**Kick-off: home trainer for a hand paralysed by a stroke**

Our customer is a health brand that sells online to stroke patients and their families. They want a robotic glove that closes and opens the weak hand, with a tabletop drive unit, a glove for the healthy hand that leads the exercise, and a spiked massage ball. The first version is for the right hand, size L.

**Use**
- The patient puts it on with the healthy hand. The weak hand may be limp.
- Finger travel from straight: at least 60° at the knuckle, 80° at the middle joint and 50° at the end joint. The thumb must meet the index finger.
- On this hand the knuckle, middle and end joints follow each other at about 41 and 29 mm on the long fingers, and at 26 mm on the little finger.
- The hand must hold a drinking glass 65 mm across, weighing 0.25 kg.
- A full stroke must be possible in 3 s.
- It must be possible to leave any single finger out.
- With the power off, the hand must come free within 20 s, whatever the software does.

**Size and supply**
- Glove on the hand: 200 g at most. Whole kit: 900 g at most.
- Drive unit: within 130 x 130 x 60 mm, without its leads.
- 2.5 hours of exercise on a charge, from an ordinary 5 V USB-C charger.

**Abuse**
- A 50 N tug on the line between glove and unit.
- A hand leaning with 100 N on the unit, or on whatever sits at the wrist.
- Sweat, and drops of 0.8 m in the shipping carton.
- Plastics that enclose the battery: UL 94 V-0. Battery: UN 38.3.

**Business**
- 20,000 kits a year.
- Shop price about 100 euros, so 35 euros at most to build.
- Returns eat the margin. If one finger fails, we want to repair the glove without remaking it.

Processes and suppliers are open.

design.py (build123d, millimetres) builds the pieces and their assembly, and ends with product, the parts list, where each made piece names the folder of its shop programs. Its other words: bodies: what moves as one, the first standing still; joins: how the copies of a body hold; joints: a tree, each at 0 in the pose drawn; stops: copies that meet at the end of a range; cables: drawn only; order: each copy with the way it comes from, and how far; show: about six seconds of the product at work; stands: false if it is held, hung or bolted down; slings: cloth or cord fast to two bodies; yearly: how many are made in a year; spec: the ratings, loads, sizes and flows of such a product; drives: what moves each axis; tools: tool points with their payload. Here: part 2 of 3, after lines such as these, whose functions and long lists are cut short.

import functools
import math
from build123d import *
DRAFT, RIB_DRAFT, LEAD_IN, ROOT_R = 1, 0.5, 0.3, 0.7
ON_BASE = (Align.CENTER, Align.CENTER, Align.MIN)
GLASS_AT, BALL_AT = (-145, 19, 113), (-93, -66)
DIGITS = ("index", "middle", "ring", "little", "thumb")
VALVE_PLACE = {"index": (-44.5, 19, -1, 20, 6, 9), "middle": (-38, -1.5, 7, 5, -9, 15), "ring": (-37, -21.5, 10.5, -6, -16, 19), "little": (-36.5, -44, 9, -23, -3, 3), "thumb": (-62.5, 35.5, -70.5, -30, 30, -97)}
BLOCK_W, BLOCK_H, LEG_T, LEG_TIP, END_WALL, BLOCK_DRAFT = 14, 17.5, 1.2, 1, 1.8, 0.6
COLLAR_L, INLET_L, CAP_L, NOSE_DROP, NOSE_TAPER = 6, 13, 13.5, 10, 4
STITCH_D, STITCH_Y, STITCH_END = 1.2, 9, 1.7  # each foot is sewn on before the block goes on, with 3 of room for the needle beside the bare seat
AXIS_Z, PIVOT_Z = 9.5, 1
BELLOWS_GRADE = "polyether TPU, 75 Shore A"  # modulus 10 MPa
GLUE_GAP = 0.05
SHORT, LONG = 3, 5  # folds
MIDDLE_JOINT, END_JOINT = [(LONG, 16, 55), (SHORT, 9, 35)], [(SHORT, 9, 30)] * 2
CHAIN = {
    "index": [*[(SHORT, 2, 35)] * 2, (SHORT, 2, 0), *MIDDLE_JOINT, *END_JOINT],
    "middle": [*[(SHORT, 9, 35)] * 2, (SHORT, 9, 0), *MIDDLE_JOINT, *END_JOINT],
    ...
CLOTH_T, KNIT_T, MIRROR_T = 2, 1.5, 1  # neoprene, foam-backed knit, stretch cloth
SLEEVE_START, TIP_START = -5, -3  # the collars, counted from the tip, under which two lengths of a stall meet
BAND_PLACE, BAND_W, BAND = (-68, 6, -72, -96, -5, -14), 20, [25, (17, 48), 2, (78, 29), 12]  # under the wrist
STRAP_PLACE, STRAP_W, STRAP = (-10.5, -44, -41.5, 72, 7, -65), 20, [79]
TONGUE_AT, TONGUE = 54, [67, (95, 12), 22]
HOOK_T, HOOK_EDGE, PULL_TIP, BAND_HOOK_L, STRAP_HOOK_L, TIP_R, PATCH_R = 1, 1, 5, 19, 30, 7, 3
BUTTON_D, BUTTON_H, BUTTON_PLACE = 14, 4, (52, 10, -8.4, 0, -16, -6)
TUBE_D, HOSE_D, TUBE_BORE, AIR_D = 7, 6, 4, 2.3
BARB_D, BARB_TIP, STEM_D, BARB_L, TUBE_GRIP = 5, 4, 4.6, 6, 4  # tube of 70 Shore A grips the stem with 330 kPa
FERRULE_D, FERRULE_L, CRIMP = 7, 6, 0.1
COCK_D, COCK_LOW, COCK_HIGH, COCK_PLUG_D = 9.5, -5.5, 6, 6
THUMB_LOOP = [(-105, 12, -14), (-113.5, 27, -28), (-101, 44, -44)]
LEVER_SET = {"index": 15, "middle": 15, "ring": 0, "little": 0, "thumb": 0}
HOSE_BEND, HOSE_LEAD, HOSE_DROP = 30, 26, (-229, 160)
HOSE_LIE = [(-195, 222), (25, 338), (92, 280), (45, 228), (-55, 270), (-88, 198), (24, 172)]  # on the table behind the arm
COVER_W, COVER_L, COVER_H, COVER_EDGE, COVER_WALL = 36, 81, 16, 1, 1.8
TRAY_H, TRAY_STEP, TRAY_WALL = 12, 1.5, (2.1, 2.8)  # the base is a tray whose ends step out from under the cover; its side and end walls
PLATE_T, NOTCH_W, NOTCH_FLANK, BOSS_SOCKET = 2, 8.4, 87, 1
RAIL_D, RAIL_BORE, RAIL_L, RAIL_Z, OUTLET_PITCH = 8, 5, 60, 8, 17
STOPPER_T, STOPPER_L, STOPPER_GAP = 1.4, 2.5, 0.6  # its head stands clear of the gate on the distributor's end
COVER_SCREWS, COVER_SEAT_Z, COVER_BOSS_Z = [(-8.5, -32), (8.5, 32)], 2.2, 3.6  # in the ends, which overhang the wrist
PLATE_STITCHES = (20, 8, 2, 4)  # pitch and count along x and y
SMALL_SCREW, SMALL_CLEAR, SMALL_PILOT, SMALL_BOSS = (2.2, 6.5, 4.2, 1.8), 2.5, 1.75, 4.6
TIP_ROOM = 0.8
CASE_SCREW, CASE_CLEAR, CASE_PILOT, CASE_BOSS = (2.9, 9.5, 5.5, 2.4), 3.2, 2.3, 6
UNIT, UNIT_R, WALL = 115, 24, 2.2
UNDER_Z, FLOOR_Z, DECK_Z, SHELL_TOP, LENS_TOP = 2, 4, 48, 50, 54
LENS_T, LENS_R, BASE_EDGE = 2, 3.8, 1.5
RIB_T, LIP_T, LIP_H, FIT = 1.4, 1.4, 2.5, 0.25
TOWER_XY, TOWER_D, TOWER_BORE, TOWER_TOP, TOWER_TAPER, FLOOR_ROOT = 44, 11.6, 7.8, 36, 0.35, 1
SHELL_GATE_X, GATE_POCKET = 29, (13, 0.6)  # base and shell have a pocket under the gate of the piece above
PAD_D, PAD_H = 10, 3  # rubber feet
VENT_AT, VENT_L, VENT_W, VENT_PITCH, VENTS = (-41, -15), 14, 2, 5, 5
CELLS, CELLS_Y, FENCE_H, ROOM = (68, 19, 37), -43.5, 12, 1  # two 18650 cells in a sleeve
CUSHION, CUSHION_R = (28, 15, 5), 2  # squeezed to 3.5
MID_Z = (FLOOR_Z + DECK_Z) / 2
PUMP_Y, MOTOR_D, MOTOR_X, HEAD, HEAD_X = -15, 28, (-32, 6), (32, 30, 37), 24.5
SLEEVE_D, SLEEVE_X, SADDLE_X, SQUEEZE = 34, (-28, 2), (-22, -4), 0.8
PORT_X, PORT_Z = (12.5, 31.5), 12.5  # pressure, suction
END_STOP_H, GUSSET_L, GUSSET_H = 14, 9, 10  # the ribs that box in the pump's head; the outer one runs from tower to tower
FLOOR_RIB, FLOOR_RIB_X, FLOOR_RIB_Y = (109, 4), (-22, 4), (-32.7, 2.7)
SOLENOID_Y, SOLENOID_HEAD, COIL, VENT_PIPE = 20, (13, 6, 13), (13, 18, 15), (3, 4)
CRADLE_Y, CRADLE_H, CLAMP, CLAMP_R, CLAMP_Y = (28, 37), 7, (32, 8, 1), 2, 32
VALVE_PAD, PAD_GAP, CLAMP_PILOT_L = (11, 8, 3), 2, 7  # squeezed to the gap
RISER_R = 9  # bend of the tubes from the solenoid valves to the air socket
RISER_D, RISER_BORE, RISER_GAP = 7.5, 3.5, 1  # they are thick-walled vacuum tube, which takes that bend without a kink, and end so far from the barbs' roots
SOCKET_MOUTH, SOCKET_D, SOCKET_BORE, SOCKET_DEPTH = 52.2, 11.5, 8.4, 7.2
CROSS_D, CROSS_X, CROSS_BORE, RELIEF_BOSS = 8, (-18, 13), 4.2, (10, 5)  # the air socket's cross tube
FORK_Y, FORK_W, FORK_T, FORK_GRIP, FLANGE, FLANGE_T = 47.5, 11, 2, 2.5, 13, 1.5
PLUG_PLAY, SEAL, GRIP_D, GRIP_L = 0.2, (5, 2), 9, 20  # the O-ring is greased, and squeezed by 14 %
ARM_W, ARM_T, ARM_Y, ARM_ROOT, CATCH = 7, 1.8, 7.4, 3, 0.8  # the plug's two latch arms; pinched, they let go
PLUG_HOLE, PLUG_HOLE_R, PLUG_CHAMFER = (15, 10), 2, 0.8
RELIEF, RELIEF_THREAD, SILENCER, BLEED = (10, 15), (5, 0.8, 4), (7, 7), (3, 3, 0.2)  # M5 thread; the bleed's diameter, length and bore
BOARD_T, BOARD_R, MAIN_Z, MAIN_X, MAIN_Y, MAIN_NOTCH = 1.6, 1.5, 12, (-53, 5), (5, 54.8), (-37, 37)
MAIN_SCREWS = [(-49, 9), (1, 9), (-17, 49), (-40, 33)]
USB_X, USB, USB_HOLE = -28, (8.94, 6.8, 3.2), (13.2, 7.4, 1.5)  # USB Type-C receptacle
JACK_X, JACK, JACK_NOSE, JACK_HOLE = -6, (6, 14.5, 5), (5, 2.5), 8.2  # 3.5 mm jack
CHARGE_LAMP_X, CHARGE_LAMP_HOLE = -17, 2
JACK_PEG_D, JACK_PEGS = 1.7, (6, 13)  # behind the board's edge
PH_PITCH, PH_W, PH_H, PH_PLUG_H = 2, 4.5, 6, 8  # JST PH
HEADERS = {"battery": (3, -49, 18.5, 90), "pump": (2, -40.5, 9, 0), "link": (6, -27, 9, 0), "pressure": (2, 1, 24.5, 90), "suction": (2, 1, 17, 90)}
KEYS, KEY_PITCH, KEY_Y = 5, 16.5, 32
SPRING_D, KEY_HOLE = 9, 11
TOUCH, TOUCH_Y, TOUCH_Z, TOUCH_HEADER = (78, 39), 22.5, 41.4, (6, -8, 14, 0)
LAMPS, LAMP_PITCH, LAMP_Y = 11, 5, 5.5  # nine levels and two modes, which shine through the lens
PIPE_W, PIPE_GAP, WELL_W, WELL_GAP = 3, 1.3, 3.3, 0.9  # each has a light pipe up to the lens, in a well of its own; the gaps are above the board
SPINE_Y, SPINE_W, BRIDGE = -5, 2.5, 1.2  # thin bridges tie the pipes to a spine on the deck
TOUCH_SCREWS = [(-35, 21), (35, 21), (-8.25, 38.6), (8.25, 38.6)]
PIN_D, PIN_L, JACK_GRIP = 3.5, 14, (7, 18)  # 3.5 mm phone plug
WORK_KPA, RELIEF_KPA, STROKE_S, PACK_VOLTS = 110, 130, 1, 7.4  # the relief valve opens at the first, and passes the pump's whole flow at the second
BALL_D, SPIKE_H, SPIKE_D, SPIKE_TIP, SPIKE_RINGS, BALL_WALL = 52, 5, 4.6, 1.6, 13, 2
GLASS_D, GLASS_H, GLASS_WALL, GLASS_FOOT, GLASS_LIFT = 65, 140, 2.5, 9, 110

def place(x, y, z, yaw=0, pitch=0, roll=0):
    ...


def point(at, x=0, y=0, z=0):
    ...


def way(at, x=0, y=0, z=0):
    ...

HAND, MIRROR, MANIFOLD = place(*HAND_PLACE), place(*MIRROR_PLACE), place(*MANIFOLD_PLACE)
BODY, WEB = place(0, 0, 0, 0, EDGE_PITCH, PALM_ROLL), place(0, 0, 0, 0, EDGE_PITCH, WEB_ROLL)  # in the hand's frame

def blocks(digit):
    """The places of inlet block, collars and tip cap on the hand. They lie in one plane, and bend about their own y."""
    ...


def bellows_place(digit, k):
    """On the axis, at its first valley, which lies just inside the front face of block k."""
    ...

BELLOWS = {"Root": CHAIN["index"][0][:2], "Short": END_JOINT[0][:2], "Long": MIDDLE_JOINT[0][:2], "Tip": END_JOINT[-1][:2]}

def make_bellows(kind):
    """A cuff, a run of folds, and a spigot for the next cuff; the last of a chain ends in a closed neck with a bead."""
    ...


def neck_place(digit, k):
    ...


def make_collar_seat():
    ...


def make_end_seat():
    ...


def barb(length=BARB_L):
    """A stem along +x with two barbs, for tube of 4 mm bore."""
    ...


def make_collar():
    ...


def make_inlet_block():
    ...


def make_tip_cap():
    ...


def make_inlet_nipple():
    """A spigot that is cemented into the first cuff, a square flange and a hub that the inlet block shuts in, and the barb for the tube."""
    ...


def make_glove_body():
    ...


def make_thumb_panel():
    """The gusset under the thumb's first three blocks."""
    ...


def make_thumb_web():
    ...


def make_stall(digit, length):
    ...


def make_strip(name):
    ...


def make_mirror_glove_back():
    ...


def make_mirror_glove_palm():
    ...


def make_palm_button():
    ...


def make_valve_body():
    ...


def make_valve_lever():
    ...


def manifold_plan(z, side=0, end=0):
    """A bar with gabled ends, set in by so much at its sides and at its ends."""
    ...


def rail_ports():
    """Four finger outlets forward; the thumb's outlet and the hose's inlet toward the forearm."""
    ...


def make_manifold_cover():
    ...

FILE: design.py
def make_manifold_base():
    """A tray with a notch for each tube, saddles and end stops for the distributor, and a socket for each of the cover's bosses."""
    outside, inside, head = manifold_plan(0, 0, -TRAY_STEP), manifold_plan(PLATE_T, TRAY_WALL[0], TRAY_WALL[1] - TRAY_STEP), SMALL_SCREW[2]
    with BuildPart() as part:
        extrude(outside, amount=TRAY_H, taper=RIB_DRAFT)
        extrude(inside, amount=TRAY_H - PLATE_T, taper=-DRAFT, mode=Mode.SUBTRACT)
        fillet(part.edges(Select.LAST).group_by(Axis.Z)[0], PLATE_T / 2)
        for port in rail_ports().values():
            with BuildSketch(Plane.YZ) as notch:
                with Locations((port.position.Y, RAIL_Z - NOTCH_W / 2)):
                    Trapezoid(NOTCH_W + 1, COVER_H, NOTCH_FLANK, rotation=180, align=(Align.CENTER, Align.MAX))
                fillet(notch.vertices().group_by(Axis.Y)[0], NOTCH_W / 2 - 0.6)
            extrude(amount=math.copysign(COVER_W, port.position.X), mode=Mode.SUBTRACT)
        with BuildSketch(Plane.XY.offset(PLATE_T)):
            with GridLocations(0, 2 * OUTLET_PITCH, 1, 2):
                Rectangle(2 * RAIL_D, RIB_T)
            with GridLocations(0, RAIL_L + 2 * (STOPPER_GAP + STOPPER_T + FIT) + RIB_T, 1, 2):
                Rectangle(RAIL_D, RIB_T)
        extrude(amount=RAIL_Z - PLATE_T - 0.5, taper=DRAFT)
        with Locations((0, 0, RAIL_Z)):
            Cylinder(RAIL_D / 2, RAIL_L, rotation=(90, 0, 0), mode=Mode.SUBTRACT)
        with Locations(*COVER_SCREWS):
            Cylinder(head / 2 + 1.6, COVER_BOSS_Z + BOSS_SOCKET, align=ON_BASE)
            with Locations((0, 0, COVER_BOSS_Z)):
                Cone(SMALL_BOSS / 2, SMALL_BOSS / 2 + LEAD_IN, BOSS_SOCKET, align=ON_BASE, mode=Mode.SUBTRACT)
            Cylinder(head / 2 + 0.3, COVER_SEAT_Z, align=ON_BASE, mode=Mode.SUBTRACT)
            Cylinder(SMALL_CLEAR / 2, COVER_BOSS_Z, align=ON_BASE, mode=Mode.SUBTRACT)
        with GridLocations(*PLATE_STITCHES):
            Cylinder(STITCH_D / 2 + 0.2, PLATE_T, align=ON_BASE, mode=Mode.SUBTRACT)
    return part.part


def make_distributor():
    stem = barb(BARB_L + 1)
    with BuildPart() as part:
        with Locations((0, 0, RAIL_Z)):
            Cylinder(RAIL_D / 2, RAIL_L, rotation=(90, 0, 0))
        with Locations(*[port * Pos(-1, 0, 0) for port in rail_ports().values()]):
            add(stem)
        add(distributor_bores(), mode=Mode.SUBTRACT)
    return part.part


def bore(mouth, d, depth):
    """A cored hole that enters along -x of its mouth, with draft."""
    return Solid.make_cone(d / 2, d / 2 - depth * math.tan(math.radians(RIB_DRAFT)), depth, Plane(point(mouth), z_dir=way(mouth, -1)))


def distributor_bores():
    ends = [bore(Pos(0, side * RAIL_L / 2, RAIL_Z) * Rot(Z=side * 90), RAIL_BORE, RAIL_L / 2) for side in (1, -1)]
    return ends + [bore(port * Pos(BARB_L, 0, 0), AIR_D, BARB_L + RAIL_D / 2 - 1) for port in rail_ports().values()]


def make_distributor_stopper():
    with BuildPart() as part:
        Cylinder(RAIL_D / 2, STOPPER_T, align=ON_BASE)
        with BuildSketch():
            Circle(RAIL_BORE / 2 - 0.02)
        extrude(amount=-STOPPER_L, taper=DRAFT)
        chamfer(part.edges().sort_by(Axis.Z)[0], LEAD_IN)
    return part.part


def tube(path, d, inside=TUBE_BORE):
    with BuildPart() as part:
        with BuildSketch(Plane(path @ 0, z_dir=path % 0)):
            Circle(d / 2)
            Circle(inside / 2, mode=Mode.SUBTRACT)
        sweep(path=path)
    return part.part


def between(start, end, *through, grip=TUBE_GRIP):
    """The line of a tube from one barb's root to another's; each points along its +x."""
    a, b, root = point(start, grip), point(end, grip), 0.3
    free = Edge.make_spline([a, *through, b], [way(start, 1), way(end, -1)], scale=False)
    return Wire([Edge.make_line(point(start, root), a), free, Edge.make_line(b, point(end, root))])


def valve_port(digit, turn):
    return place(*VALVE_PLACE[digit]) * Rot(Z=turn) * Pos(COCK_D / 2, 0, 0)


def feed_line(digit):
    through = THUMB_LOOP if digit == "thumb" else ()
    return between(MANIFOLD * rail_ports()[digit], valve_port(digit, 180), *through, grip=BARB_L + 3 * bool(through))


def chain_line(digit):
    return between(valve_port(digit, 0), blocks(digit)[0] * Pos(-INLET_L / 2, 0, AXIS_Z) * Rot(Z=180))


def make_feed_tube(digit):
    return tube(feed_line(digit), TUBE_D)


def make_chain_tube(digit):
    return tube(chain_line(digit), TUBE_D)


# Two straight tubes run from the pump to the solenoid valves, and two bent ones on to the air socket, which they place.
LINK_L = SOLENOID_Y - PUMP_Y - HEAD[1] / 2
RISER_L = BARB_L + RISER_R
SOCKET_X, SOCKET_Y, SOCKET_Z = sum(PORT_X) / 2, SOLENOID_Y + SOLENOID_HEAD[1] / 2 + RISER_L + CROSS_D / 2, PORT_Z + SOLENOID_HEAD[2] / 2 + RISER_L
PLUG = Pos(SOCKET_X, SOCKET_MOUTH, SOCKET_Z) * Rot(Z=90)
WALL_X = UNIT / 2 - WALL - (SOCKET_Z - MID_Z) * math.tan(math.radians(DRAFT)) - SOCKET_MOUTH  # from the socket's mouth to the shell
HOSE_ENDS = [HAND * MANIFOLD * rail_ports()["hose"], PLUG * Pos(GRIP_L, 0, 0)]


def hose_line():
    """Down from the manifold, over the table and up to the plug."""
    start, end = HOSE_ENDS
    table = [(x, y, HOSE_D / 2) for x, y in (HOSE_DROP, *HOSE_LIE)]
    with BuildLine() as line:
        FilletPolyline(point(start, 0.3), point(start, HOSE_LEAD), *table, point(end, HOSE_LEAD), point(end, 0.3), radius=HOSE_BEND)
    return line.wire()


def make_hose():
    return tube(hose_line(), HOSE_D)


def make_hose_ferrule():
    """As crimped over hose and barb."""
    with BuildPart() as part:
        with BuildSketch(Plane.YZ.offset(0.3)):
            Circle(FERRULE_D / 2)
            Circle(HOSE_D / 2 - CRIMP, mode=Mode.SUBTRACT)
        extrude(amount=FERRULE_L)
    return part.part


# ---------------------------------------------------------------- pump unit
def unit_plan(z, inset=0):
    """The rounded square at height z, which leans in by the draft."""
    inset += (z - MID_Z) * math.tan(math.radians(DRAFT))
    with BuildSketch(Plane.XY.offset(z)) as sketch:
        RectangleRounded(UNIT - 2 * inset, UNIT - 2 * inset, UNIT_R - inset)
    return sketch.sketch


def unit_body(z0, z1, inset=0):
    with BuildPart() as part:
        loft([unit_plan(z0, inset), unit_plan(z1, inset)])
    return part.part


def lip(z, height, inset):
    """A ring that stands on z and locates the piece above it."""
    outside, inside = unit_plan(z, inset), unit_plan(z, inset + LIP_T)
    with BuildPart() as part:
        extrude(outside, amount=height, taper=DRAFT)
        chamfer(part.edges().group_by(Axis.Z)[-1], LEAD_IN)
        extrude(inside, amount=height, taper=-DRAFT, mode=Mode.SUBTRACT)
    return part.part


def boss(d, height):
    """A screw boss that stands on z = 0."""
    with BuildPart() as part:
        Cone(d / 2 + height * math.tan(math.radians(RIB_DRAFT)), d / 2, height, align=ON_BASE)
    return part.part


def pilot(d, depth):
    """The cored hole for a screw, down from z = 0, with its lead-in."""
    with BuildPart() as part:
        with BuildSketch(Plane.XZ):
            Polygon((0, 0), (0, -depth), (d / 2 - depth * math.tan(math.radians(RIB_DRAFT)), -depth), (d / 2, -LEAD_IN), (d / 2 + LEAD_IN, 0), align=None)
        revolve(axis=Axis.Z)
    return part.part


def rib(x, y, z, long, wide, height):
    """A rib with draft; a negative height hangs down from z."""
    with BuildPart() as part:
        with BuildSketch(Plane.XY.offset(z)):
            with Locations((x, y)):
                Rectangle(long, wide)
        extrude(amount=height, taper=RIB_DRAFT)
    return part.part


def floor_wall(x, y, long, wide, height):
    """A rib on the base that carries load, with a round root."""
    wall = rib(x, y, FLOOR_Z, long, wide, height)
    with BuildPart() as part:
        with Locations((x, y, FLOOR_Z - LEAD_IN)):
            Box(long + 3 * FLOOR_ROOT, wide + 3 * FLOOR_ROOT, LEAD_IN, align=ON_BASE)
        add(wall)
        fillet(part.faces().filter_by(Plane.XY).sort_by(Axis.Z)[1].inner_wires()[0].edges(), FLOOR_ROOT)
    return part.part


TOWERS = [(x, y) for x in (-TOWER_XY, TOWER_XY) for y in (-TOWER_XY, TOWER_XY)]
KEY_X = [(k - (KEYS - 1) / 2) * KEY_PITCH for k in range(KEYS)]
LAMP_X = [(k - (LAMPS - 1) / 2) * LAMP_PITCH for k in range(LAMPS)]
MAIN_TOP, TOUCH_TOP, CEILING = MAIN_Z + BOARD_T, TOUCH_Z + BOARD_T, LENS_TOP - LENS_T
USB_Z, JACK_Z = MAIN_TOP + USB[2] / 2, MAIN_TOP + JACK[2] / 2
CLAMP_X, COIL_TOP = sum(PORT_X) / 2, PORT_Z + COIL[2] / 2
CLAMP_Z = COIL_TOP + PAD_GAP
CLAMP_CORE_Z = CLAMP_Z - CLAMP_PILOT_L - 2


def saddle_seat():
    return Solid.make_cylinder(SLEEVE_D / 2 - SQUEEZE, SLEEVE_X[1] - SLEEVE_X[0], Plane((SLEEVE_X[0], PUMP_Y, MID_Z), z_dir=(1, 0, 0)))


def port_holes(depth=WALL + 2):
    """The openings in the wall that faces the user: hose plug with its lead-in, USB-C, charge lamp, sensor jack."""
    lead_in = SOCKET_MOUTH + WALL_X + WALL - PLUG_CHAMFER
    with BuildPart() as part:
        with BuildSketch(Plane.XZ.offset(-(UNIT / 2 - WALL - 0.4))):
            with Locations((SOCKET_X, SOCKET_Z)):
                RectangleRounded(*PLUG_HOLE, PLUG_HOLE_R)
            with Locations((USB_X, USB_Z)):
                RectangleRounded(*USB_HOLE)
            with Locations((CHARGE_LAMP_X, MAIN_TOP + CHARGE_LAMP_HOLE / 2)):
                Circle(CHARGE_LAMP_HOLE / 2)
            with Locations((JACK_X, JACK_Z)):
                Circle(JACK_HOLE / 2)
        extrude(amount=-depth)
        with BuildSketch(Plane.XZ.offset(-lead_in)):
            with Locations((SOCKET_X, SOCKET_Z)):
                RectangleRounded(*PLUG_HOLE, PLUG_HOLE_R)
        mouth = extrude(amount=-2 * PLUG_CHAMFER, taper=-45)
        extrude(mouth.faces().sort_by(Axis.Y)[-1], amount=depth - WALL - PLUG_CHAMFER)
    return part.part


def socket_seat(play=0):
    return Pos(SOCKET_X, FORK_Y, SOCKET_Z) * Rot(X=90) * Solid.make_cylinder(SOCKET_D / 2 + play, FORK_W, Plane.XY.offset(-FORK_W / 2))


def gate_pocket(x, z, inset):
    """In the rim that faces the user, outside the lip."""
    with BuildPart() as part:
        with BuildSketch(Plane.XZ.offset(inset - UNIT / 2)):
            with Locations((x, z)):
                Trapezoid(*GATE_POCKET, 45, rotation=180, align=(Align.CENTER, Align.MIN))
        extrude(amount=-2 * WALL)
    return part.part


def make_shell():
    outside, room, holes = unit_body(FLOOR_Z, SHELL_TOP), unit_body(FLOOR_Z, DECK_Z, WALL), [port_holes(), gate_pocket(0, SHELL_TOP, LENS_T + ROOM)]
    lips = [lip(SHELL_TOP, CEILING - SHELL_TOP - 0.8, LENS_T + FIT + 0.5)]
    lips += [rib(0, y, SHELL_TOP, UNIT - 2 * UNIT_R, RIB_T, CEILING - SHELL_TOP - GLUE_GAP) for y in (-KEY_Y, -KEY_Y / 5, KEY_Y - KEY_HOLE, KEY_Y + KEY_HOLE)]
    case_boss, case_pilot = boss(CASE_BOSS, DECK_Z - TOWER_TOP), pilot(CASE_PILOT, DECK_Z - TOWER_TOP - 2)
    board_boss, board_pilot = boss(SMALL_BOSS, DECK_Z - TOUCH_TOP), pilot(SMALL_PILOT, SMALL_SCREW[1] - BOARD_T + TIP_ROOM)
    saddles = [rib(x, PUMP_Y, DECK_Z, MOTOR_D - 4, RIB_T, -12).rotate(Axis((x, PUMP_Y, 0), (0, 0, 1)), 90) - saddle_seat() for x in SADDLE_X]
    keeper = rib(SOCKET_X, FORK_Y, DECK_Z, FORK_W, RIB_T + 0.4, SOCKET_Z + SOCKET_D / 2 - FORK_GRIP - DECK_Z) - socket_seat(GLUE_GAP)
    baffle = rib(0, LAMP_Y, DECK_Z, LAMPS * LAMP_PITCH + RIB_T, WELL_W + 2 * RIB_T, TOUCH_TOP + WELL_GAP - DECK_Z)
    with BuildPart() as part:
        add(outside)
        add(room, mode=Mode.SUBTRACT)
        fillet(part.edges(Select.LAST).group_by(Axis.Z)[-1], ROOT_R)
        add([*lips, *saddles, keeper, baffle])
        for screws, post, hole, z in ((TOWERS, case_boss, case_pilot, TOWER_TOP), (TOUCH_SCREWS, board_boss, board_pilot, TOUCH_TOP)):
            with Locations(*[Pos(x, y, DECK_Z) * Rot(X=180) for x, y in screws]):
                add(post)
            with Locations(*[Pos(x, y, z) * Rot(X=180) for x, y in screws]):
                add(hole, mode=Mode.SUBTRACT)
        with Locations(*[(x, KEY_Y, DECK_Z) for x in KEY_X]):
            Cylinder(KEY_HOLE / 2, SHELL_TOP - DECK_Z, align=ON_BASE, mode=Mode.SUBTRACT)
        for end in (SHELL_TOP, TOUCH_TOP):
            with BuildSketch(Plane.XY.offset(DECK_Z)):
                with Locations(*[(x, LAMP_Y) for x in LAMP_X]):
                    Rectangle(WELL_W, WELL_W)
            extrude(amount=end - DECK_Z, taper=-DRAFT, mode=Mode.SUBTRACT)
        add(holes, mode=Mode.SUBTRACT)
    return part.part


def make_lens():
    outside, inside = unit_body(SHELL_TOP, LENS_TOP), unit_body(SHELL_TOP, CEILING, LENS_T + 0.5)
    with BuildPart() as part:
        add(outside)
        fillet(part.edges().group_by(Axis.Z)[-1], LENS_R)
        add(inside, mode=Mode.SUBTRACT)
        fillet(part.edges().filter_by_position(Axis.Z, CEILING - 0.01, CEILING + 0.01).filter_by(lambda e: e.length > UNIT_R), ROOT_R)
    return part.part


def make_light_guide():
    """A comb of clear pipes, which the lens shuts in. Their tops are frosted, so they glow right under the lens and are seen from the side."""
    top = CEILING - SHELL_TOP - GLUE_GAP
    with BuildPart() as part:
        for height in (top, TOUCH_TOP + PIPE_GAP - SHELL_TOP):
            with BuildSketch():
                with GridLocations(LAMP_PITCH, 0, LAMPS, 1):
                    Rectangle(PIPE_W, PIPE_W)
            extrude(amount=height, taper=DRAFT)
        with BuildSketch():
            with Locations((0, SPINE_Y / 2)), GridLocations(LAMP_PITCH, 0, LAMPS, 1):
                Rectangle(BRIDGE, -SPINE_Y)
        extrude(amount=BRIDGE, taper=DRAFT)
        with BuildSketch():
            with Locations((0, SPINE_Y)):
                Rectangle(LAMPS * LAMP_PITCH, SPINE_W)
        extrude(amount=top, taper=DRAFT)
    return part.part


def tower():
    """It stands on the floor, with a round root."""
    r = TOWER_D / 2
    with BuildPart() as part:
        with BuildSketch(Plane.XZ) as section:
            Polygon((0, FLOOR_Z - LEAD_IN), (r + 2 * FLOOR_ROOT, FLOOR_Z - LEAD_IN), (r + 2 * FLOOR_ROOT, FLOOR_Z), (r, FLOOR_Z), (r - TOWER_TAPER, TOWER_TOP), (0, TOWER_TOP), align=None)
            fillet(section.vertices().filter_by_position(Axis.X, r / 2, r + FLOOR_ROOT), FLOOR_ROOT)
        revolve(axis=Axis.Z)
    return part.part


def tower_pocket():
    """The well for a case screw, above the seat of a foot."""
    with BuildPart() as part:
        with Locations((0, 0, UNDER_Z)):
            Cylinder(PAD_D / 2 + ROOT_R, PAD_H - UNDER_Z, align=ON_BASE)
            fillet(part.edges().sort_by(Axis.Z)[-1], ROOT_R)
            Cone(TOWER_BORE / 2, TOWER_BORE / 2 - TOWER_TAPER, TOWER_TOP - 2 - UNDER_Z, align=ON_BASE)
            fillet(part.edges().sort_by(Axis.Z)[-1], ROOT_R)
    return part.part


def make_base():
    plan, rim, post, pocket, gate = unit_plan(FLOOR_Z), lip(FLOOR_Z, LIP_H, WALL + FIT), tower(), tower_pocket(), gate_pocket(SHELL_GATE_X, FLOOR_Z, WALL - LEAD_IN)
    saddles = [floor_wall(x, PUMP_Y, RIB_T + 0.2, SLEEVE_D + 2, MID_Z - 5 - FLOOR_Z) - saddle_seat() for x in SADDLE_X]
    stop_x = [HEAD_X + side * (HEAD[0] / 2 + ROOM + RIB_T / 2) for side in (-1, 1)]
    neck = Solid.make_cylinder(HEAD[1] / 2 + ROOM, 2 * RIB_T, Plane((stop_x[0] - RIB_T, PUMP_Y, MID_Z), z_dir=(1, 0, 0)))
    end_stops = [floor_wall(stop_x[0], PUMP_Y, RIB_T, SLEEVE_D + 2, END_STOP_H) - neck, floor_wall(stop_x[1], 0, RIB_T + 0.2, 2 * TOWER_XY - TOWER_BORE, END_STOP_H)]
    gussets = [(stop_x[1], stop_x[1] + GUSSET_L, PUMP_Y), (SADDLE_X[1], stop_x[0], FLOOR_RIB_Y[1])]
    end_stops += [floor_wall((x0 + x1) / 2, y, x1 - x0, RIB_T + 0.2, GUSSET_H) for x0, x1, y in gussets]
    floor_ribs = [rib(0, y, FLOOR_Z, FLOOR_RIB[0], RIB_T, FLOOR_RIB[1]) for y in FLOOR_RIB_Y]
    floor_ribs += [rib(x, FLOOR_RIB[0] / 4, FLOOR_Z, RIB_T, FLOOR_RIB[0] / 2, FLOOR_RIB[1]) for x in FLOOR_RIB_X]
    seats = [Pos(x, CLAMP_Y, PORT_Z - COIL[2] / 2) * extrude(Rectangle(COIL[0] + FIT, 2 * COIL[1]), COIL[2], taper=-DRAFT) for x in PORT_X]
    cradles = [rib(CLAMP_X, y, FLOOR_Z, PORT_X[1] - PORT_X[0] + COIL[0] + 4, RIB_T, CRADLE_H) - seats for y in CRADLE_Y]
    fork = [floor_wall(SOCKET_X, FORK_Y, FORK_W, FORK_T + 0.3, SOCKET_Z - SOCKET_D / 2 + FORK_GRIP - FLOOR_Z) - socket_seat()]
    fork += [rib(SOCKET_X + side * (FORK_W - FORK_T - 0.6) / 2, FORK_Y + 2, FLOOR_Z, FORK_T, 7, SOCKET_Z - FLANGE / 2 - ROOM - FLOOR_Z) for side in (1, -1)]
    board_boss, board_pilot = boss(SMALL_BOSS, MAIN_Z - FLOOR_Z), pilot(SMALL_PILOT, MAIN_Z - FLOOR_Z)
    clamp_boss, clamp_pilot, clamp_core = boss(SMALL_BOSS, CLAMP_Z - FLOOR_Z), pilot(SMALL_PILOT, CLAMP_PILOT_L), boss(SMALL_CLEAR, CLAMP_CORE_Z - UNDER_Z)
    with BuildPart() as part:
        extrude(plan, amount=UNDER_Z - FLOOR_Z, taper=DRAFT)
        fillet(part.edges().group_by(Axis.Z)[0], BASE_EDGE)
        add(gate, mode=Mode.SUBTRACT)
        with BuildSketch(Plane.XY.offset(FLOOR_Z)):
            with Locations((0, CELLS_Y)):
                Rectangle(CELLS[0] + 2 * RIB_T + ROOM, CELLS[1] + 2 * RIB_T + ROOM)
        extrude(amount=FENCE_H, taper=RIB_DRAFT)
        with BuildSketch(Plane.XY.offset(FLOOR_Z)):
            with Locations((0, CELLS_Y)):
                Rectangle(CELLS[0] + ROOM, CELLS[1] + ROOM)
        extrude(amount=FENCE_H, taper=-RIB_DRAFT, mode=Mode.SUBTRACT)
        add([rim, *saddles, *end_stops, *floor_ribs, *cradles, *fork])
        with Locations(*[(x, y, FLOOR_Z) for x, y in MAIN_SCREWS]):
            add(board_boss)
        with Locations(*[(x, y, MAIN_Z) for x, y in MAIN_SCREWS]):
            add(board_pilot, mode=Mode.SUBTRACT)
        with Locations((CLAMP_X, CLAMP_Y, FLOOR_Z)):
            add(clamp_boss)
        with Locations((CLAMP_X, CLAMP_Y, CLAMP_Z)):
            add(clamp_pilot, mode=Mode.SUBTRACT)
        with Locations((CLAMP_X, CLAMP_Y, UNDER_Z)):
            add(clamp_core, mode=Mode.SUBTRACT)
        with Locations(*TOWERS):
            add(post)
            add(pocket, mode=Mode.SUBTRACT)
            Cylinder(CASE_CLEAR / 2, TOWER_TOP, align=ON_BASE, mode=Mode.SUBTRACT)
        with BuildSketch():
            with Locations(VENT_AT), GridLocations(0, VENT_PITCH, 1, VENTS):
                SlotOverall(VENT_L, VENT_W)
        extrude(amount=FLOOR_Z, mode=Mode.SUBTRACT)
    return part.part


def socket_ports():
    """The roots of the air socket's barbs, from the pressure valve and from the suction valve."""
    return [Pos(x - SOCKET_X, -CROSS_D / 2, 0) * Rot(Z=-90) for x in PORT_X]


RELIEF_SEAT, BLEED_SEAT = Pos(CROSS_X[0], 0, 0) * Rot(Z=180), Pos(PORT_X[1] - SOCKET_X, 0, -CROSS_D / 2 - BLEED[1] + 0.5)


def socket_bores():
    """Along the cross tube, from the mouth, and through the two barbs."""
    mouth = Pos(0, SOCKET_MOUTH - SOCKET_Y, 0) * Rot(Z=90)
    lead_in = Solid.make_cone(SOCKET_BORE / 2 + 0.5, SOCKET_BORE / 2, 1.2, Plane(point(mouth), z_dir=way(mouth, -1)))
    main = bore(mouth, SOCKET_BORE + 0.1, SOCKET_DEPTH).fuse(lead_in, bore(mouth, AIR_D + 0.7, SOCKET_MOUTH - SOCKET_Y))
    return [bore(RELIEF_SEAT, CROSS_BORE, CROSS_X[1] - CROSS_X[0] - END_WALL), main] + [bore(port * Pos(BARB_L, 0, 0), AIR_D, BARB_L + CROSS_D / 2 - 0.8) for port in socket_ports()]


def socket_blank():
    """Around the middle of its cross tube. The mouth faces +y, in front of two flanges that take the push and pull of the plug."""
    stem, bores, mouth, fork = barb(BARB_L + 1), socket_bores(), SOCKET_MOUTH - SOCKET_Y, FORK_Y - SOCKET_Y
    with BuildPart() as part:
        with BuildSketch(Plane.YZ.offset(CROSS_X[0])):
            Circle(CROSS_D / 2)
        extrude(amount=CROSS_X[1] - CROSS_X[0])
        with BuildSketch(Plane.YZ.offset(CROSS_X[0])):
            Circle(RELIEF_BOSS[0] / 2)
        extrude(amount=RELIEF_BOSS[1])
        with BuildSketch():
            Polygon((0, -1), (CROSS_D / 2 - 1, -1), (SOCKET_D / 2, mouth - SOCKET_DEPTH - 1), (SOCKET_D / 2, mouth), (0, mouth), align=None)
        revolve(axis=Axis.Y)
        with BuildSketch():
            with Locations((0, fork)), GridLocations(0, FORK_T + FLANGE_T, 1, 2):
                Rectangle(FLANGE, FLANGE_T)
        extrude(amount=FLANGE / 2, both=True, taper=RIB_DRAFT)
        with Locations(*[port * Pos(-1, 0, 0) for port in socket_ports()]):
            add(stem)
        with Locations(BLEED_SEAT):
            Cone(BLEED[0], BLEED[0] + 0.1, BLEED[1] + 2, align=ON_BASE)
            Cylinder(BLEED[0] / 2, BLEED[1], align=ON_BASE, mode=Mode.SUBTRACT)
            Cylinder(AIR_D / 3, BLEED[1] + CROSS_D / 2 - 1, align=ON_BASE, mode=Mode.SUBTRACT)
        add(bores, mode=Mode.SUBTRACT)
    return part.part


def make_air_socket():
    blank = socket_blank()
    with BuildPart() as part:
        add(blank)
        with BuildSketch(Plane.YZ.offset(CROSS_X[0])):
            Circle(RELIEF_THREAD[0] / 2)
        extrude(amount=RELIEF_BOSS[1], mode=Mode.SUBTRACT)
    return part.part


NOSE_X, SEAL_X, PINCH_X = 2 * PLUG_PLAY - SOCKET_DEPTH, -3.8, WALL_X + WALL + 4.5


def plug_bores():
    return [bore(Pos(NOSE_X, 0, 0) * Rot(Z=180), AIR_D + 0.8, GRIP_L / 2 - NOSE_X), bore(Pos(GRIP_L + BARB_L, 0, 0), AIR_D, GRIP_L / 2 + BARB_L)]


def make_hose_plug():
    """Along +x from the socket's mouth: spigot with its O-ring groove, shoulder, barb, and two arms that latch behind the shell's wall."""
    stem, bores, r, groove = barb(), plug_bores(), (SOCKET_BORE - PLUG_PLAY) / 2, SEAL[1] * 0.7
    catch, root, inner = WALL_X - PLUG_PLAY, GRIP_L - ARM_ROOT, ARM_Y - ARM_T
    with BuildPart() as part:
        with BuildSketch():
            Polygon((NOSE_X, 0), (NOSE_X, r - 0.5), (NOSE_X + 0.8, r), (SEAL_X - groove, r), (SEAL_X - groove, SEAL[0] / 2), (SEAL_X + groove, SEAL[0] / 2), (SEAL_X + groove, r),
                    (-0.5, r), (0, GRIP_D / 2), (GRIP_L, GRIP_D / 2), (GRIP_L, 0), align=None)
        revolve(axis=Axis.X)
        with BuildSketch() as arms:
            Polygon((0.4, inner), (root, inner), (root, 0), (GRIP_L, 0), (GRIP_L, ARM_Y), (catch, ARM_Y), (catch, ARM_Y + CATCH), (catch - 0.4, ARM_Y + CATCH), (0.4, ARM_Y - 0.5), align=None)
            fillet(arms.vertices().filter_by(lambda v: v.X > GRIP_L / 2 and v.Y > 0), ROOT_R)
            mirror(about=Plane.XZ)
        extrude(amount=ARM_W / 2, both=True, taper=DRAFT)
        with Locations((PINCH_X, 0, 0)), GridLocations(3 * CATCH, 2 * ARM_Y, 3, 2):
            Cylinder(CATCH, ARM_W - 1)
        with Locations((GRIP_L, 0, 0)):
            add(stem)
        add(bores, mode=Mode.SUBTRACT)
    return part.part


def make_plug_seal():
    with BuildPart() as part:
        Torus((SEAL[0] + SEAL[1]) / 2, SEAL[1] / 2)
    return part.part


def make_pump():
    """Around the point where the motor's axis crosses x = 0."""
    stem, low = barb(), PORT_Z - MID_Z
    with BuildPart() as part:
        with BuildSketch(Plane.YZ.offset(MOTOR_X[0])):
            Circle(MOTOR_D / 2)
        extrude(amount=MOTOR_X[1] - MOTOR_X[0])
        fillet(part.edges().sort_by(Axis.X)[0], 1.5)
        with Locations((MOTOR_X[0], 0, 0)):
            Cylinder(5, 5, rotation=(0, 90, 0))
            with GridLocations(0, MOTOR_D - 10, 1, 2):
                Box(6, 0.6, 2.8)
        with BuildSketch(Plane.YZ.offset(MOTOR_X[1])):
            Circle(HEAD[1] / 2)
        extrude(amount=HEAD_X - HEAD[0] / 2 - MOTOR_X[1])
        with BuildSketch(Plane.XZ):
            with Locations((HEAD_X, 0)):
                RectangleRounded(HEAD[0], HEAD[2], 2)
        extrude(amount=HEAD[1] / 2, both=True)
        with Locations(*[Pos(x, HEAD[1] / 2, low) * Rot(Z=90) for x in PORT_X]):
            add(stem)
            Cylinder(AIR_D / 2, 2 * BARB_L, rotation=(0, 90, 0), mode=Mode.SUBTRACT)
    return part.part

def make_pump_sleeve():
    with BuildPart() as part:
        with BuildSketch():
            Circle(SLEEVE_D / 2)
            Circle(MOTOR_D / 2, mode=Mode.SUBTRACT)
        extrude(amount=SLEEVE_X[1] - SLEEVE_X[0])
    return part.part


def foam_pad(long, wide, thick):
    with BuildPart() as part:
        with BuildSketch():
            RectangleRounded(long, wide, CUSHION_R)
        extrude(amount=thick)
    return part.part


def make_cushion():
    return foam_pad(*CUSHION)


def make_valve_pad():
    return foam_pad(*VALVE_PAD)


SOLENOID_L = SOLENOID_HEAD[1] + COIL[1]
SOLENOID_TOP = Pos(0, SOLENOID_HEAD[1] / 2, SOLENOID_HEAD[2] / 2) * Rot(Y=-90)


def make_solenoid():
    """Along +y from its front face: the common port forward, the glove's port upward, the room's port behind the coil."""
    stem = barb()
    with BuildPart() as part:
        Box(*SOLENOID_HEAD, align=(Align.CENTER, Align.MIN, Align.CENTER))
        with Locations((0, SOLENOID_HEAD[1] + COIL[1] / 2, 0)):
            Box(*COIL)
            Box(COIL[0], COIL[1] - 2, COIL[2] - 2, mode=Mode.SUBTRACT)
            Cylinder(COIL[0] / 2 - 0.5, COIL[1], rotation=(90, 0, 0))
        with Locations((0, SOLENOID_L, 0)):
            Cylinder(VENT_PIPE[0] / 2, 2 * VENT_PIPE[1], rotation=(90, 0, 0))
        with Locations(Rot(Z=-90), SOLENOID_TOP):
            add(stem)
            Cylinder(AIR_D / 2, 2 * SOLENOID_HEAD[2] / 2, rotation=(0, 90, 0), mode=Mode.SUBTRACT)
        with Locations((0, SOLENOID_L + VENT_PIPE[1], 0)):
            Cylinder(0.9, 2 * VENT_PIPE[1], rotation=(90, 0, 0), mode=Mode.SUBTRACT)
    return part.part


def make_valve_clamp():
    with BuildPart() as part:
        with BuildSketch():
            RectangleRounded(*CLAMP[:2], CLAMP_R)
            Circle(SMALL_CLEAR / 2, mode=Mode.SUBTRACT)
        extrude(amount=CLAMP[2])
    return part.part


def make_silencer():
    with BuildPart() as part:
        Cylinder(SILENCER[0] / 2, SILENCER[1], align=ON_BASE)
        chamfer(part.edges().sort_by(Axis.Z)[-1], 1)
        Cylinder(VENT_PIPE[0] / 2 - 0.04, SILENCER[1] - 2, align=ON_BASE, mode=Mode.SUBTRACT)
    return part.part


def make_relief_valve():
    """Along +x from its seat, where a bonded washer seals it."""
    with BuildPart() as part:
        with BuildSketch(Plane.YZ):
            Circle(RELIEF[0] / 2)
        extrude(amount=RELIEF[1])
        chamfer(part.edges().filter_by(GeomType.CIRCLE), 1)
        with BuildSketch(Plane.YZ):
            Circle(RELIEF_THREAD[0] / 2)
            Circle(AIR_D / 2, mode=Mode.SUBTRACT)
        extrude(amount=-RELIEF_THREAD[2])
    return part.part


def make_bleed():
    with BuildPart() as part:
        Cylinder(BLEED[0] / 2 + 0.04, BLEED[1], align=ON_BASE)
        chamfer(part.edges().sort_by(Axis.Z)[-1], LEAD_IN)
        Cylinder(BLEED[2] / 2, BLEED[1], align=ON_BASE, mode=Mode.SUBTRACT)
    return part.part


def make_link_tube():
    """Along +x from the root of a barb."""
    return tube(Edge.make_line((0.3, 0, 0), (LINK_L - 0.3, 0, 0)), TUBE_D)


def riser_line():
    """Up from the root of a solenoid valve's barb, and over toward +y."""
    with BuildLine() as line:
        FilletPolyline((0, 0, RISER_GAP), (0, 0, RISER_L), (0, RISER_L - RISER_GAP, RISER_L), radius=RISER_R)
    return line.wire()


def make_riser_tube():
    return tube(riser_line(), RISER_D, RISER_BORE)


def make_battery():
    with BuildPart() as part:
        with BuildSketch(Plane.YZ):
            RectangleRounded(CELLS[1], CELLS[2], CELLS[1] / 2 - 1)
        extrude(amount=CELLS[0] / 2, both=True)
        fillet(part.edges().filter_by(Plane.YZ), 1)
    return part.part


def main_outline():
    (x0, x1), (y0, y1), (x, y) = MAIN_X, MAIN_Y, MAIN_NOTCH
    return [(x0, y0), (x1, y0), (x1, y1), (x, y1), (x, y), (x0, y)]


def touch_outline():
    return [(sx * TOUCH[0] / 2, TOUCH_Y + sy * TOUCH[1] / 2) for sx, sy in ((-1, -1), (1, -1), (1, 1), (-1, 1))]


def board(outline, screws, pegs=()):
    with BuildPart() as part:
        with BuildSketch() as sketch:
            Polygon(*outline, align=None)
            fillet(sketch.vertices(), BOARD_R)
            with Locations(*screws):
                Circle(SMALL_CLEAR / 2, mode=Mode.SUBTRACT)
            for peg in pegs:
                with Locations(peg):
                    Circle(JACK_PEG_D / 2, mode=Mode.SUBTRACT)
        extrude(amount=BOARD_T)
    return part.part


def make_main_board():
    return board(main_outline(), MAIN_SCREWS, [(JACK_X, MAIN_Y[1] - back) for back in JACK_PEGS])


def make_touch_board():
    return board(touch_outline(), TOUCH_SCREWS)


def lead_plug_plan(pins, play=0):
    with BuildSketch(Plane.XY.offset(1.5)) as sketch:
        Rectangle(pins * PH_PITCH + 0.7 + play, PH_W - 1.2 + play)
        Rectangle(pins * PH_PITCH - 2 + play, PH_W / 2, align=(Align.CENTER, Align.MIN))
    return sketch.sketch


def make_header(pins):
    """JST PH socket, keyed by the slot in one wall."""
    room = lead_plug_plan(pins, 0.1)
    with BuildPart() as part:
        Box(pins * PH_PITCH + 1.9, PH_W, PH_H, align=ON_BASE)
        extrude(room, amount=PH_H, mode=Mode.SUBTRACT)
    return part.part


def make_lead_plug(pins):
    plan = lead_plug_plan(pins)
    with BuildPart() as part:
        extrude(plan, amount=PH_H - 1.5)
        with Locations((0, 0, PH_H)):
            Box(pins * PH_PITCH + 1.9, PH_W, PH_PLUG_H - PH_H, align=ON_BASE)
    return part.part


def make_usb_socket():
    """Its mouth at y = 0."""
    with BuildPart() as part:
        with BuildSketch(Plane.XZ):
            RectangleRounded(USB[0], USB[2], 1.3)
        extrude(amount=USB[1])
        with BuildSketch(Plane.XZ):
            RectangleRounded(8.34, 2.56, 1)  # USB Type-C opening and tongue
            Rectangle(6.7, 0.7, mode=Mode.SUBTRACT)
        extrude(amount=USB[1] - 0.6, mode=Mode.SUBTRACT)
    return part.part


def make_jack_socket():
    """Its nose stands out from y = 0."""
    with BuildPart() as part:
        Box(*JACK, align=(Align.CENTER, Align.MAX, Align.CENTER))
        with BuildSketch(Plane.XZ):
            Circle(JACK_NOSE[0] / 2 - 0.05)
        extrude(amount=-JACK_NOSE[1])
        with BuildSketch(Plane.XZ.offset(-JACK_NOSE[1])):
            Circle(PIN_D / 2)
        extrude(amount=PIN_L + 0.5, mode=Mode.SUBTRACT)
    return part.part


def make_sensor_plug():
    with BuildPart() as part:
        with BuildSketch():
            Polygon((0, -PIN_L), (PIN_D / 2 - 0.7, -PIN_L), (PIN_D / 2, 1.2 - PIN_L), (PIN_D / 2, 0), (JACK_GRIP[0] / 2, 0), (JACK_GRIP[0] / 2, JACK_GRIP[1] - 6), (2, JACK_GRIP[1]), (0, JACK_GRIP[1]), align=None)
        revolve(axis=Axis.Y)
    return part.part


def make_touch_spring():
    """A coil spring at its fitted length."""
    with BuildPart() as part:
        with BuildSketch():
            Circle(SPRING_D / 2)
            Circle(SPRING_D / 2 - 0.4, mode=Mode.SUBTRACT)
        extrude(amount=CEILING - TOUCH_TOP)
    return part.part


def tapping_screw(d, length, head, high):
    with BuildPart() as part:
        Cylinder(head / 2, high, align=ON_BASE)
        fillet(part.edges().sort_by(Axis.Z)[-1], high / 2)
        with BuildSketch(Plane.XZ):
            Polygon((0, 0), (0, -length), (d / 10, -length), (d / 2, 0.8 * d - length), (d / 2, 0), align=None)
        revolve(axis=Axis.Z)
        with BuildSketch(Plane.XY.offset(high)):
            with PolarLocations(0, 2, angular_range=180):
                Rectangle(head / 2, head / 8)
        extrude(amount=-high / 2, mode=Mode.SUBTRACT)
    return part.part


def make_small_screw():
    return tapping_screw(*SMALL_SCREW)


def make_case_screw():
    return tapping_screw(*CASE_SCREW)


def make_foot():
    with BuildPart() as part:
        Cone(PAD_D / 2 - 0.8, PAD_D / 2, PAD_H, align=(Align.CENTER, Align.CENTER, Align.MAX))
    return part.part


# ---------------------------------------------------------------- ball and glass
def make_ball():
    spikes, pitch = [], 180 / (SPIKE_RINGS - 1)
    for ring in range(SPIKE_RINGS):
        count = max(1, round(360 / pitch * math.sin(math.radians(ring * pitch)) * 0.9))
        spikes += [Rot(Z=360 * (k + ring / 2) / count) * Rot(Y=ring * pitch) * Pos(0, 0, BALL_D / 2 - 0.5) for k in range(count)]
    with BuildPart() as part:
        Sphere(BALL_D / 2, rotation=(0, 8, 0))
        with Locations(*spikes):
            Cone(SPIKE_D / 2, SPIKE_TIP / 2, SPIKE_H + 0.5, align=ON_BASE)
        Sphere(BALL_D / 2 - BALL_WALL, mode=Mode.SUBTRACT)
    return part.part


def make_glass():
    with BuildPart() as part:
        Cylinder(GLASS_D / 2, GLASS_H, align=ON_BASE)
        with Locations((0, 0, GLASS_H)):
            Hole(GLASS_D / 2 - GLASS_WALL, GLASS_H - GLASS_FOOT)
        fillet(part.edges().filter_by(GeomType.CIRCLE), 1.1)
    return part.part


# ---------------------------------------------------------------- where the copies stand, and what they are called
GAPS = [(digit, k) for digit in DIGITS for k in range(len(CHAIN[digit]))]
COLLARS = [(digit, k) for digit, k in GAPS if k]
HINGES = [(digit, k) for digit, k in GAPS if CHAIN[digit][k][2]]
WRIST, PALM = HAND * place(*BAND_PLACE), HAND * place(*STRAP_PLACE)
SOLENOID_NAMES = ["Pressure solenoid valve-1", "Suction solenoid valve-1"]
BUTTON = MIRROR * place(*BUTTON_PLACE)
STOPPERS = [MANIFOLD * Pos(0, side * (RAIL_L / 2 + STOPPER_GAP), RAIL_Z) * Rot(X=-90 * side) for side in (1, -1)]
CUSHIONS = [(x, y, z) for z in (FLOOR_Z, MID_Z + CELLS[2] / 2) for x, y in ((-CELLS[0] / 4, CELLS_Y), (CELLS[0] / 4, CELLS_Y), (HEAD_X, PUMP_Y))]
SOCKET = Pos(SOCKET_X, SOCKET_Y, SOCKET_Z)
SOLENOIDS = [Pos(x, SOLENOID_Y, PORT_Z) for x in PORT_X]
HEADER_PLACE = {name: Pos(x, y, MAIN_TOP) * Rot(Z=turn) for name, (_, x, y, turn) in HEADERS.items()}
HEADER_PLACE["touch"] = Pos(*TOUCH_HEADER[1:3], TOUCH_Z) * Rot(Y=180)
PINS = {name: header[0] for name, header in HEADERS.items()} | {"touch": TOUCH_HEADER[0]}
SENSOR_PLUG = Pos(JACK_X, MAIN_Y[1], JACK_Z)
SMALL_SCREWS = [
    *[HAND * MANIFOLD * Pos(x, y, COVER_SEAT_Z) * Rot(X=180) for x, y in COVER_SCREWS],
    Pos(CLAMP_X, CLAMP_Y, CLAMP_Z + CLAMP[2]),
    *[Pos(x, y, MAIN_TOP) for x, y in MAIN_SCREWS],
    *[Pos(x, y, TOUCH_Z) * Rot(X=180) for x, y in TOUCH_SCREWS],
]


def on_hand(digit, k):
    return HAND * blocks(digit)[k]


def on_stall(digit):
    return on_hand(digit, SLEEVE_START + 1)


def stall_lengths(digit):
    """The lengths in which a stall is drawn, each with the blocks that it carries. The thumb's first blocks stand on its black panel."""
    under = {"root": range(len(CHAIN[digit]) + SLEEVE_START + 2), "sleeve": range(SLEEVE_START, TIP_START + 1), "tip": range(TIP_START, 0)}
    return {"Thumb panel" if (digit, length) == ("thumb", "root") else f"{digit.title()} stall {length}": under[length] for length in under}


def bellows_kind(digit, k):
    folds, curl, _ = CHAIN[digit][k]
    return "Tip" if k == len(CHAIN[digit]) - 1 else "Long" if folds == LONG else "Short" if curl == END_JOINT[0][1] else "Root"


def gaps_of(kind):
    return [gap for gap in GAPS if bellows_kind(*gap) == kind]


def headers_of(pins):
    return [name for name in PINS if PINS[name] == pins]


if __name__ == "__main__":
    collar, inlet, cap, collar_seat, end_seat = make_collar(), make_inlet_block(), make_tip_cap(), make_collar_seat(), make_end_seat()
    nipple, root, short, long, tip = make_inlet_nipple(), *map(make_bellows, BELLOWS)
    valve_body, lever, stopper, solenoid, link = make_valve_body(), make_valve_lever(), make_distributor_stopper(), make_solenoid(), make_link_tube()
    cushion, spring, small_screw, case_screw, foot = make_cushion(), make_touch_spring(), make_small_screw(), make_case_screw(), make_foot()
    ferrule, riser, silencer, valve_pad = make_hose_ferrule(), make_riser_tube(), make_silencer(), make_valve_pad()
    header, plug = {pins: make_header(pins) for pins in (2, 3, 6)}, {pins: make_lead_plug(pins) for pins in (2, 3, 6)}
    assembly = Compound(children=[
        HAND * BODY * make_glove_body(),  # Glove body-1
        HAND * BODY * make_thumb_panel(),  # Thumb panel-1
        HAND * WEB * make_thumb_web(),  # Thumb web-1
        WRIST * make_strip("Wrist band"),  # Wrist band-1
        WRIST * Pos(PULL_TIP, 0, CLOTH_T) * make_strip("Band hook patch"),  # Band hook patch-1
        PALM * make_strip("Palm strap"),  # Palm strap-1
        PALM * Pos(PULL_TIP, 0, KNIT_T) * make_strip("Strap hook patch"),  # Strap hook patch-1
        PALM * Pos(TONGUE_AT, 0, KNIT_T + HOOK_T) * Rot(Z=180) * make_strip("Palm tongue"),  # Palm tongue-1
        on_stall("index") * make_stall("index", "root"),  # Index stall root-1
        on_stall("index") * make_stall("index", "sleeve"),  # Index stall sleeve-1
        on_stall("index") * make_stall("index", "tip"),  # Index stall tip-1
        on_stall("middle") * make_stall("middle", "root"),  # Middle stall root-1
        on_stall("middle") * make_stall("middle", "sleeve"),  # Middle stall sleeve-1
        on_stall("middle") * make_stall("middle", "tip"),  # Middle stall tip-1
        on_stall("ring") * make_stall("ring", "root"),  # Ring stall root-1
        on_stall("ring") * make_stall("ring", "sleeve"),  # Ring stall sleeve-1
        on_stall("ring") * make_stall("ring", "tip"),  # Ring stall tip-1
        on_stall("little") * make_stall("little", "root"),  # Little stall root-1
        on_stall("little") * make_stall("little", "sleeve"),  # Little stall sleeve-1
        on_stall("little") * make_stall("little", "tip"),  # Little stall tip-1
        on_stall("thumb") * make_stall("thumb", "sleeve"),  # Thumb stall sleeve-1
        on_stall("thumb") * make_stall("thumb", "tip"),  # Thumb stall tip-1
        *[HAND * neck_place(digit, k) * end_seat for k in (0, -1) for digit in DIGITS],  # End seat
        *[HAND * neck_place(digit, k) * collar_seat for digit, k in COLLARS],  # Collar seat
        *[HAND * neck_place(digit, 0) * inlet for digit in DIGITS],  # Inlet block
        *[HAND * neck_place(digit, k) * collar for digit, k in COLLARS],  # Collar
        *[HAND * neck_place(digit, -1) * cap for digit in DIGITS],  # Tip cap
        *[HAND * neck_place(digit, 0) * Pos(0, 0, AXIS_Z) * nipple for digit in DIGITS],  # Inlet nipple
        *[HAND * bellows_place(*gap) * root for gap in gaps_of("Root")],  # Root bellows
        *[HAND * bellows_place(*gap) * short for gap in gaps_of("Short")],  # Short bellows
        *[HAND * bellows_place(*gap) * long for gap in gaps_of("Long")],  # Long bellows
        *[HAND * bellows_place(*gap) * tip for gap in gaps_of("Tip")],  # Tip bellows
        *[HAND * place(*VALVE_PLACE[digit]) * valve_body for digit in DIGITS],  # Valve body
        *[HAND * place(*VALVE_PLACE[digit]) * Rot(Z=LEVER_SET[digit]) * lever for digit in DIGITS],  # Valve lever
        HAND * make_chain_tube("index"),  # Index chain tube-1
        HAND * make_chain_tube("middle"),  # Middle chain tube-1
        HAND * make_chain_tube("ring"),  # Ring chain tube-1
        HAND * make_chain_tube("little"),  # Little chain tube-1
        HAND * make_chain_tube("thumb"),  # Thumb chain tube-1
        HAND * make_feed_tube("index"),  # Index feed tube-1
        HAND * make_feed_tube("middle"),  # Middle feed tube-1
        HAND * make_feed_tube("ring"),  # Ring feed tube-1
        HAND * make_feed_tube("little"),  # Little feed tube-1
        HAND * make_feed_tube("thumb"),  # Thumb feed tube-1
        HAND * MANIFOLD * make_manifold_base(),  # Manifold base-1
        HAND * MANIFOLD * make_manifold_cover(),  # Manifold cover-1
        HAND * MANIFOLD * make_distributor(),  # Distributor-1
        *[HAND * at * stopper for at in STOPPERS],  # Distributor stopper
        make_hose(),  # Hose-1
        *[at * ferrule for at in HOSE_ENDS],  # Hose ferrule
        PLUG * make_hose_plug(),  # Hose plug-1
        PLUG * Pos(SEAL_X, 0, 0) * Rot(Y=90) * make_plug_seal(),  # Plug seal-1
        make_base(),  # Base-1
        make_shell(),  # Shell-1
        Pos(0, LAMP_Y, SHELL_TOP) * make_light_guide(),  # Light guide-1
        make_lens(),  # Lens-1
        *[Pos(x, y, PAD_H) * foot for x, y in TOWERS],  # Foot
        *[Pos(x, y, TOWER_TOP - 2) * Rot(X=180) * case_screw for x, y in TOWERS],  # Case screw
        *[at * small_screw for at in SMALL_SCREWS],  # Small screw
        Pos(0, PUMP_Y, MID_Z) * make_pump(),  # Pump-1
        Pos(SLEEVE_X[0], PUMP_Y, MID_Z) * Rot(Y=90) * make_pump_sleeve(),  # Pump sleeve-1
        *[Pos(*at) * cushion for at in CUSHIONS],  # Cushion
        Pos(0, CELLS_Y, MID_Z) * make_battery(),  # Battery-1
        SOLENOIDS[0] * solenoid,  # Pressure solenoid valve-1
        SOLENOIDS[1] * solenoid,  # Suction solenoid valve-1
        *[Pos(x, CLAMP_Y, COIL_TOP) * valve_pad for x in PORT_X],  # Valve pad
        Pos(CLAMP_X, CLAMP_Y, CLAMP_Z) * make_valve_clamp(),  # Valve clamp-1
        *[at * Pos(0, SOLENOID_L + 0.3, 0) * Rot(X=-90) * silencer for at in SOLENOIDS],  # Silencer
        SOCKET * make_air_socket(),  # Air socket-1
        SOCKET * RELIEF_SEAT * make_relief_valve(),  # Relief valve-1
        SOCKET * BLEED_SEAT * make_bleed(),  # Bleed-1
        *[at * Rot(Z=-90) * link for at in SOLENOIDS],  # Link tube
        *[at * Pos(SOLENOID_TOP.position) * riser for at in SOLENOIDS],  # Riser tube
        Pos(0, 0, MAIN_Z) * make_main_board(),  # Main board-1
        Pos(0, 0, TOUCH_Z) * make_touch_board(),  # Touch board-1
        *[Pos(x, KEY_Y, TOUCH_TOP) * spring for x in KEY_X],  # Touch spring
        Pos(USB_X, MAIN_Y[1], USB_Z) * make_usb_socket(),  # USB socket-1
        Pos(JACK_X, MAIN_Y[1] - JACK_NOSE[1], JACK_Z) * make_jack_socket(),  # Jack socket-1
        SENSOR_PLUG * make_sensor_plug(),  # Sensor plug-1
        *[HEADER_PLACE[name] * header[2] for name in headers_of(2)],  # Header 2 way
        *[HEADER_PLACE[name] * header[3] for name in headers_of(3)],  # Header 3 way
        *[HEADER_PLACE[name] * header[6] for name in headers_of(6)],  # Header 6 way
        *[HEADER_PLACE[name] * plug[2] for name in headers_of(2)],  # Lead plug 2 way
        *[HEADER_PLACE[name] * plug[3] for name in headers_of(3)],  # Lead plug 3 way
        *[HEADER_PLACE[name] * plug[6] for name in headers_of(6)],  # Lead plug 6 way
        MIRROR * make_mirror_glove_back(),  # Mirror glove back-1
        MIRROR * make_mirror_glove_palm(),  # Mirror glove palm-1
        BUTTON * make_palm_button(),  # Palm button-1
        Pos(*BALL_AT, BALL_D / 2 + SPIKE_H) * make_ball(),  # Ball-1
        Pos(*GLASS_AT) * make_glass(),  # Glass-1
    ])


def made(name, material, finish, **more):
    return {name: {"folder": name.lower().replace(" ", "_"), "material": material, "finish": finish, **more}}


def bought(name, sold_as, finish, material, grams, **more):
    return {name: {"bought": sold_as, "finish": finish, "material": material, "grams": grams, **more}}


def cut_tube(name, line, d, finish, material="silicone", inside=TUBE_BORE):
    return {name: {"bought": f"{material} tube {inside} x {d}, 70 Shore A, cut to {line:.0f} mm", "finish": finish, "material": material, "tube": d}}


BLACK_CLOTH, ORANGE_CLOTH, BLACK, WHITE = "black fabric", "#f58220 fabric", "black plastic", "white plastic"
STOPCOCK = "three-way stopcock for 4 mm tube, 3 bar, vents its outlet when shut"
pieces = {}
for entry in (
    *[made(name, "fabric", BLACK_CLOTH) for name in ("Glove body", "Wrist band", "Band hook patch", "Palm tongue", "Strap hook patch", "Mirror glove back", "Mirror glove palm")],
    *[made(name, "fabric", ORANGE_CLOTH) for name in ("Palm strap", "Thumb web")],
    *[made(name, "fabric", BLACK_CLOTH if name == "Thumb panel" else ORANGE_CLOTH) for digit in DIGITS for name in stall_lengths(digit)],
    *[made(name, "ABS", BLACK) for name in ("End seat", "Collar seat", "Inlet block", "Collar", "Tip cap", "Manifold base", "Manifold cover", "Distributor", "Distributor stopper")],
    *[made(f"{kind} bellows", "TPU", BLACK, flexible=True, grade=BELLOWS_GRADE) for kind in BELLOWS],
    made("Inlet nipple", "ABS", BLACK),
    *[made(name, "PC-ABS V0", WHITE) for name in ("Shell", "Base")],
    made("Lens", "PC", "#34363b plastic", grade="polycarbonate, UL 94 V-0 at 1.5 mm"),
    made("Light guide", "PC", "clear"),
    made("Air socket", "acetal (POM)", WHITE, threads=[{"male": False, "d": RELIEF_THREAD[0], "pitch": RELIEF_THREAD[1], "from": [CROSS_X[0], 0, 0], "to": [CROSS_X[0] + RELIEF_BOSS[1], 0, 0]}]),
    made("Hose plug", "acetal (POM)", WHITE),
    *[made(name, "foam", "dark grey foam") for name in ("Pump sleeve", "Cushion", "Valve pad")],
    made("Valve clamp", "galvanised steel DX51D", "zinc steel"),
    *[made(name, "FR4", "green plastic") for name in ("Main board", "Touch board")],
    bought("Valve body", STOPCOCK, WHITE, "acetal (POM)", 0.9),
    bought("Valve lever", STOPCOCK, WHITE, "HDPE", 0.8),
    *[cut_tube(f"{digit.title()} chain tube", chain_line(digit).length, TUBE_D, "black rubber") for digit in DIGITS],
    *[cut_tube(f"{digit.title()} feed tube", feed_line(digit).length, TUBE_D, "black rubber") for digit in DIGITS],
    cut_tube("Hose", hose_line().length, HOSE_D, "black rubber", "rubber"),
    cut_tube("Link tube", LINK_L - 0.6, TUBE_D, "#e4e6e4 plastic"),
    cut_tube("Riser tube", riser_line().length, RISER_D, "#e4e6e4 plastic", inside=RISER_BORE),
    bought("Hose ferrule", "crimp ferrule for 6 mm hose", "steel", "stainless steel 304", 0.5),
    bought("Pump", "diaphragm air pump with DC motor 7.4 V 5 W, 6 L/min, +150 / -65 kPa", "steel", "steel", 130),
    bought("Pressure solenoid valve", "3/2 solenoid valve 7.4 V 1 W, normally closed, 3 bar", "zinc steel", "steel", 18),
    bought("Suction solenoid valve", "3/2 solenoid valve 7.4 V 1 W, normally open, 3 bar", "zinc steel", "steel", 18),
    bought("Relief valve", f"spring relief valve M5 with sealing washer, opens at {WORK_KPA} kPa", BLACK, "acetal (POM)", 2,
           threads=[{"male": True, "d": RELIEF_THREAD[0], "pitch": RELIEF_THREAD[1], "from": [0, 0, 0], "to": [-RELIEF_THREAD[2], 0, 0]}]),
    bought("Bleed", f"press-in orifice restrictor {BLEED[2]} mm", "brass", "brass C360", 0.2),
    bought("Silencer", "porous push-on silencer 3 mm", WHITE, "HDPE", 0.2),
    bought("Battery", "lithium-ion battery pack 2 x 18650, 7.4 V 2600 mAh, with protection and thermistor", "#2b62c4 plastic", "steel", 95),
    bought("Touch spring", "touch key spring 9 x 12, tinned wire 0.4", "steel", "spring steel", 0.3),
    bought("USB socket", "USB-C receptacle USB4125, 6 pins, 5 V 3 A", "steel", "stainless steel 304", 0.6),
    bought("Jack socket", "3.5 mm jack socket SJ-3523", BLACK, "PA6", 0.7),
    bought("Sensor plug", "3.5 mm jack plug, moulded on its lead", BLACK, "PVC", 3),
    *[bought(f"Header {pins} way", f"JST PH socket B{pins}B-PH-K, 2 A", WHITE, "PA6", 0.1 * pins) for pins in (2, 3, 6)],
    *[bought(f"Lead plug {pins} way", f"JST PH plug PHR-{pins}, 2 A", WHITE, "PA6", 0.1 * pins) for pins in (2, 3, 6)],
    bought("Palm button", "sealed push button 14 mm, 12 V 50 mA", BLACK, "PA6", 1.5),
    bought("Ball", "spiked massage ball 62 mm", "#3dbdf2 plastic", "PVC", 28, prop=True),
    bought("Glass", "drinking glass 65 x 140", "clear", "glass", 235, prop=True),
    {"Plug seal": {"bought": "ORING 5x2"}, "Foot": {"bought": "FOOT 10x3"}, "Case screw": {"bought": "TAPPING 2.9x9.5"}, "Small screw": {"bought": "TAPPING 2.2x6.5"}},
):
    pieces |= entry
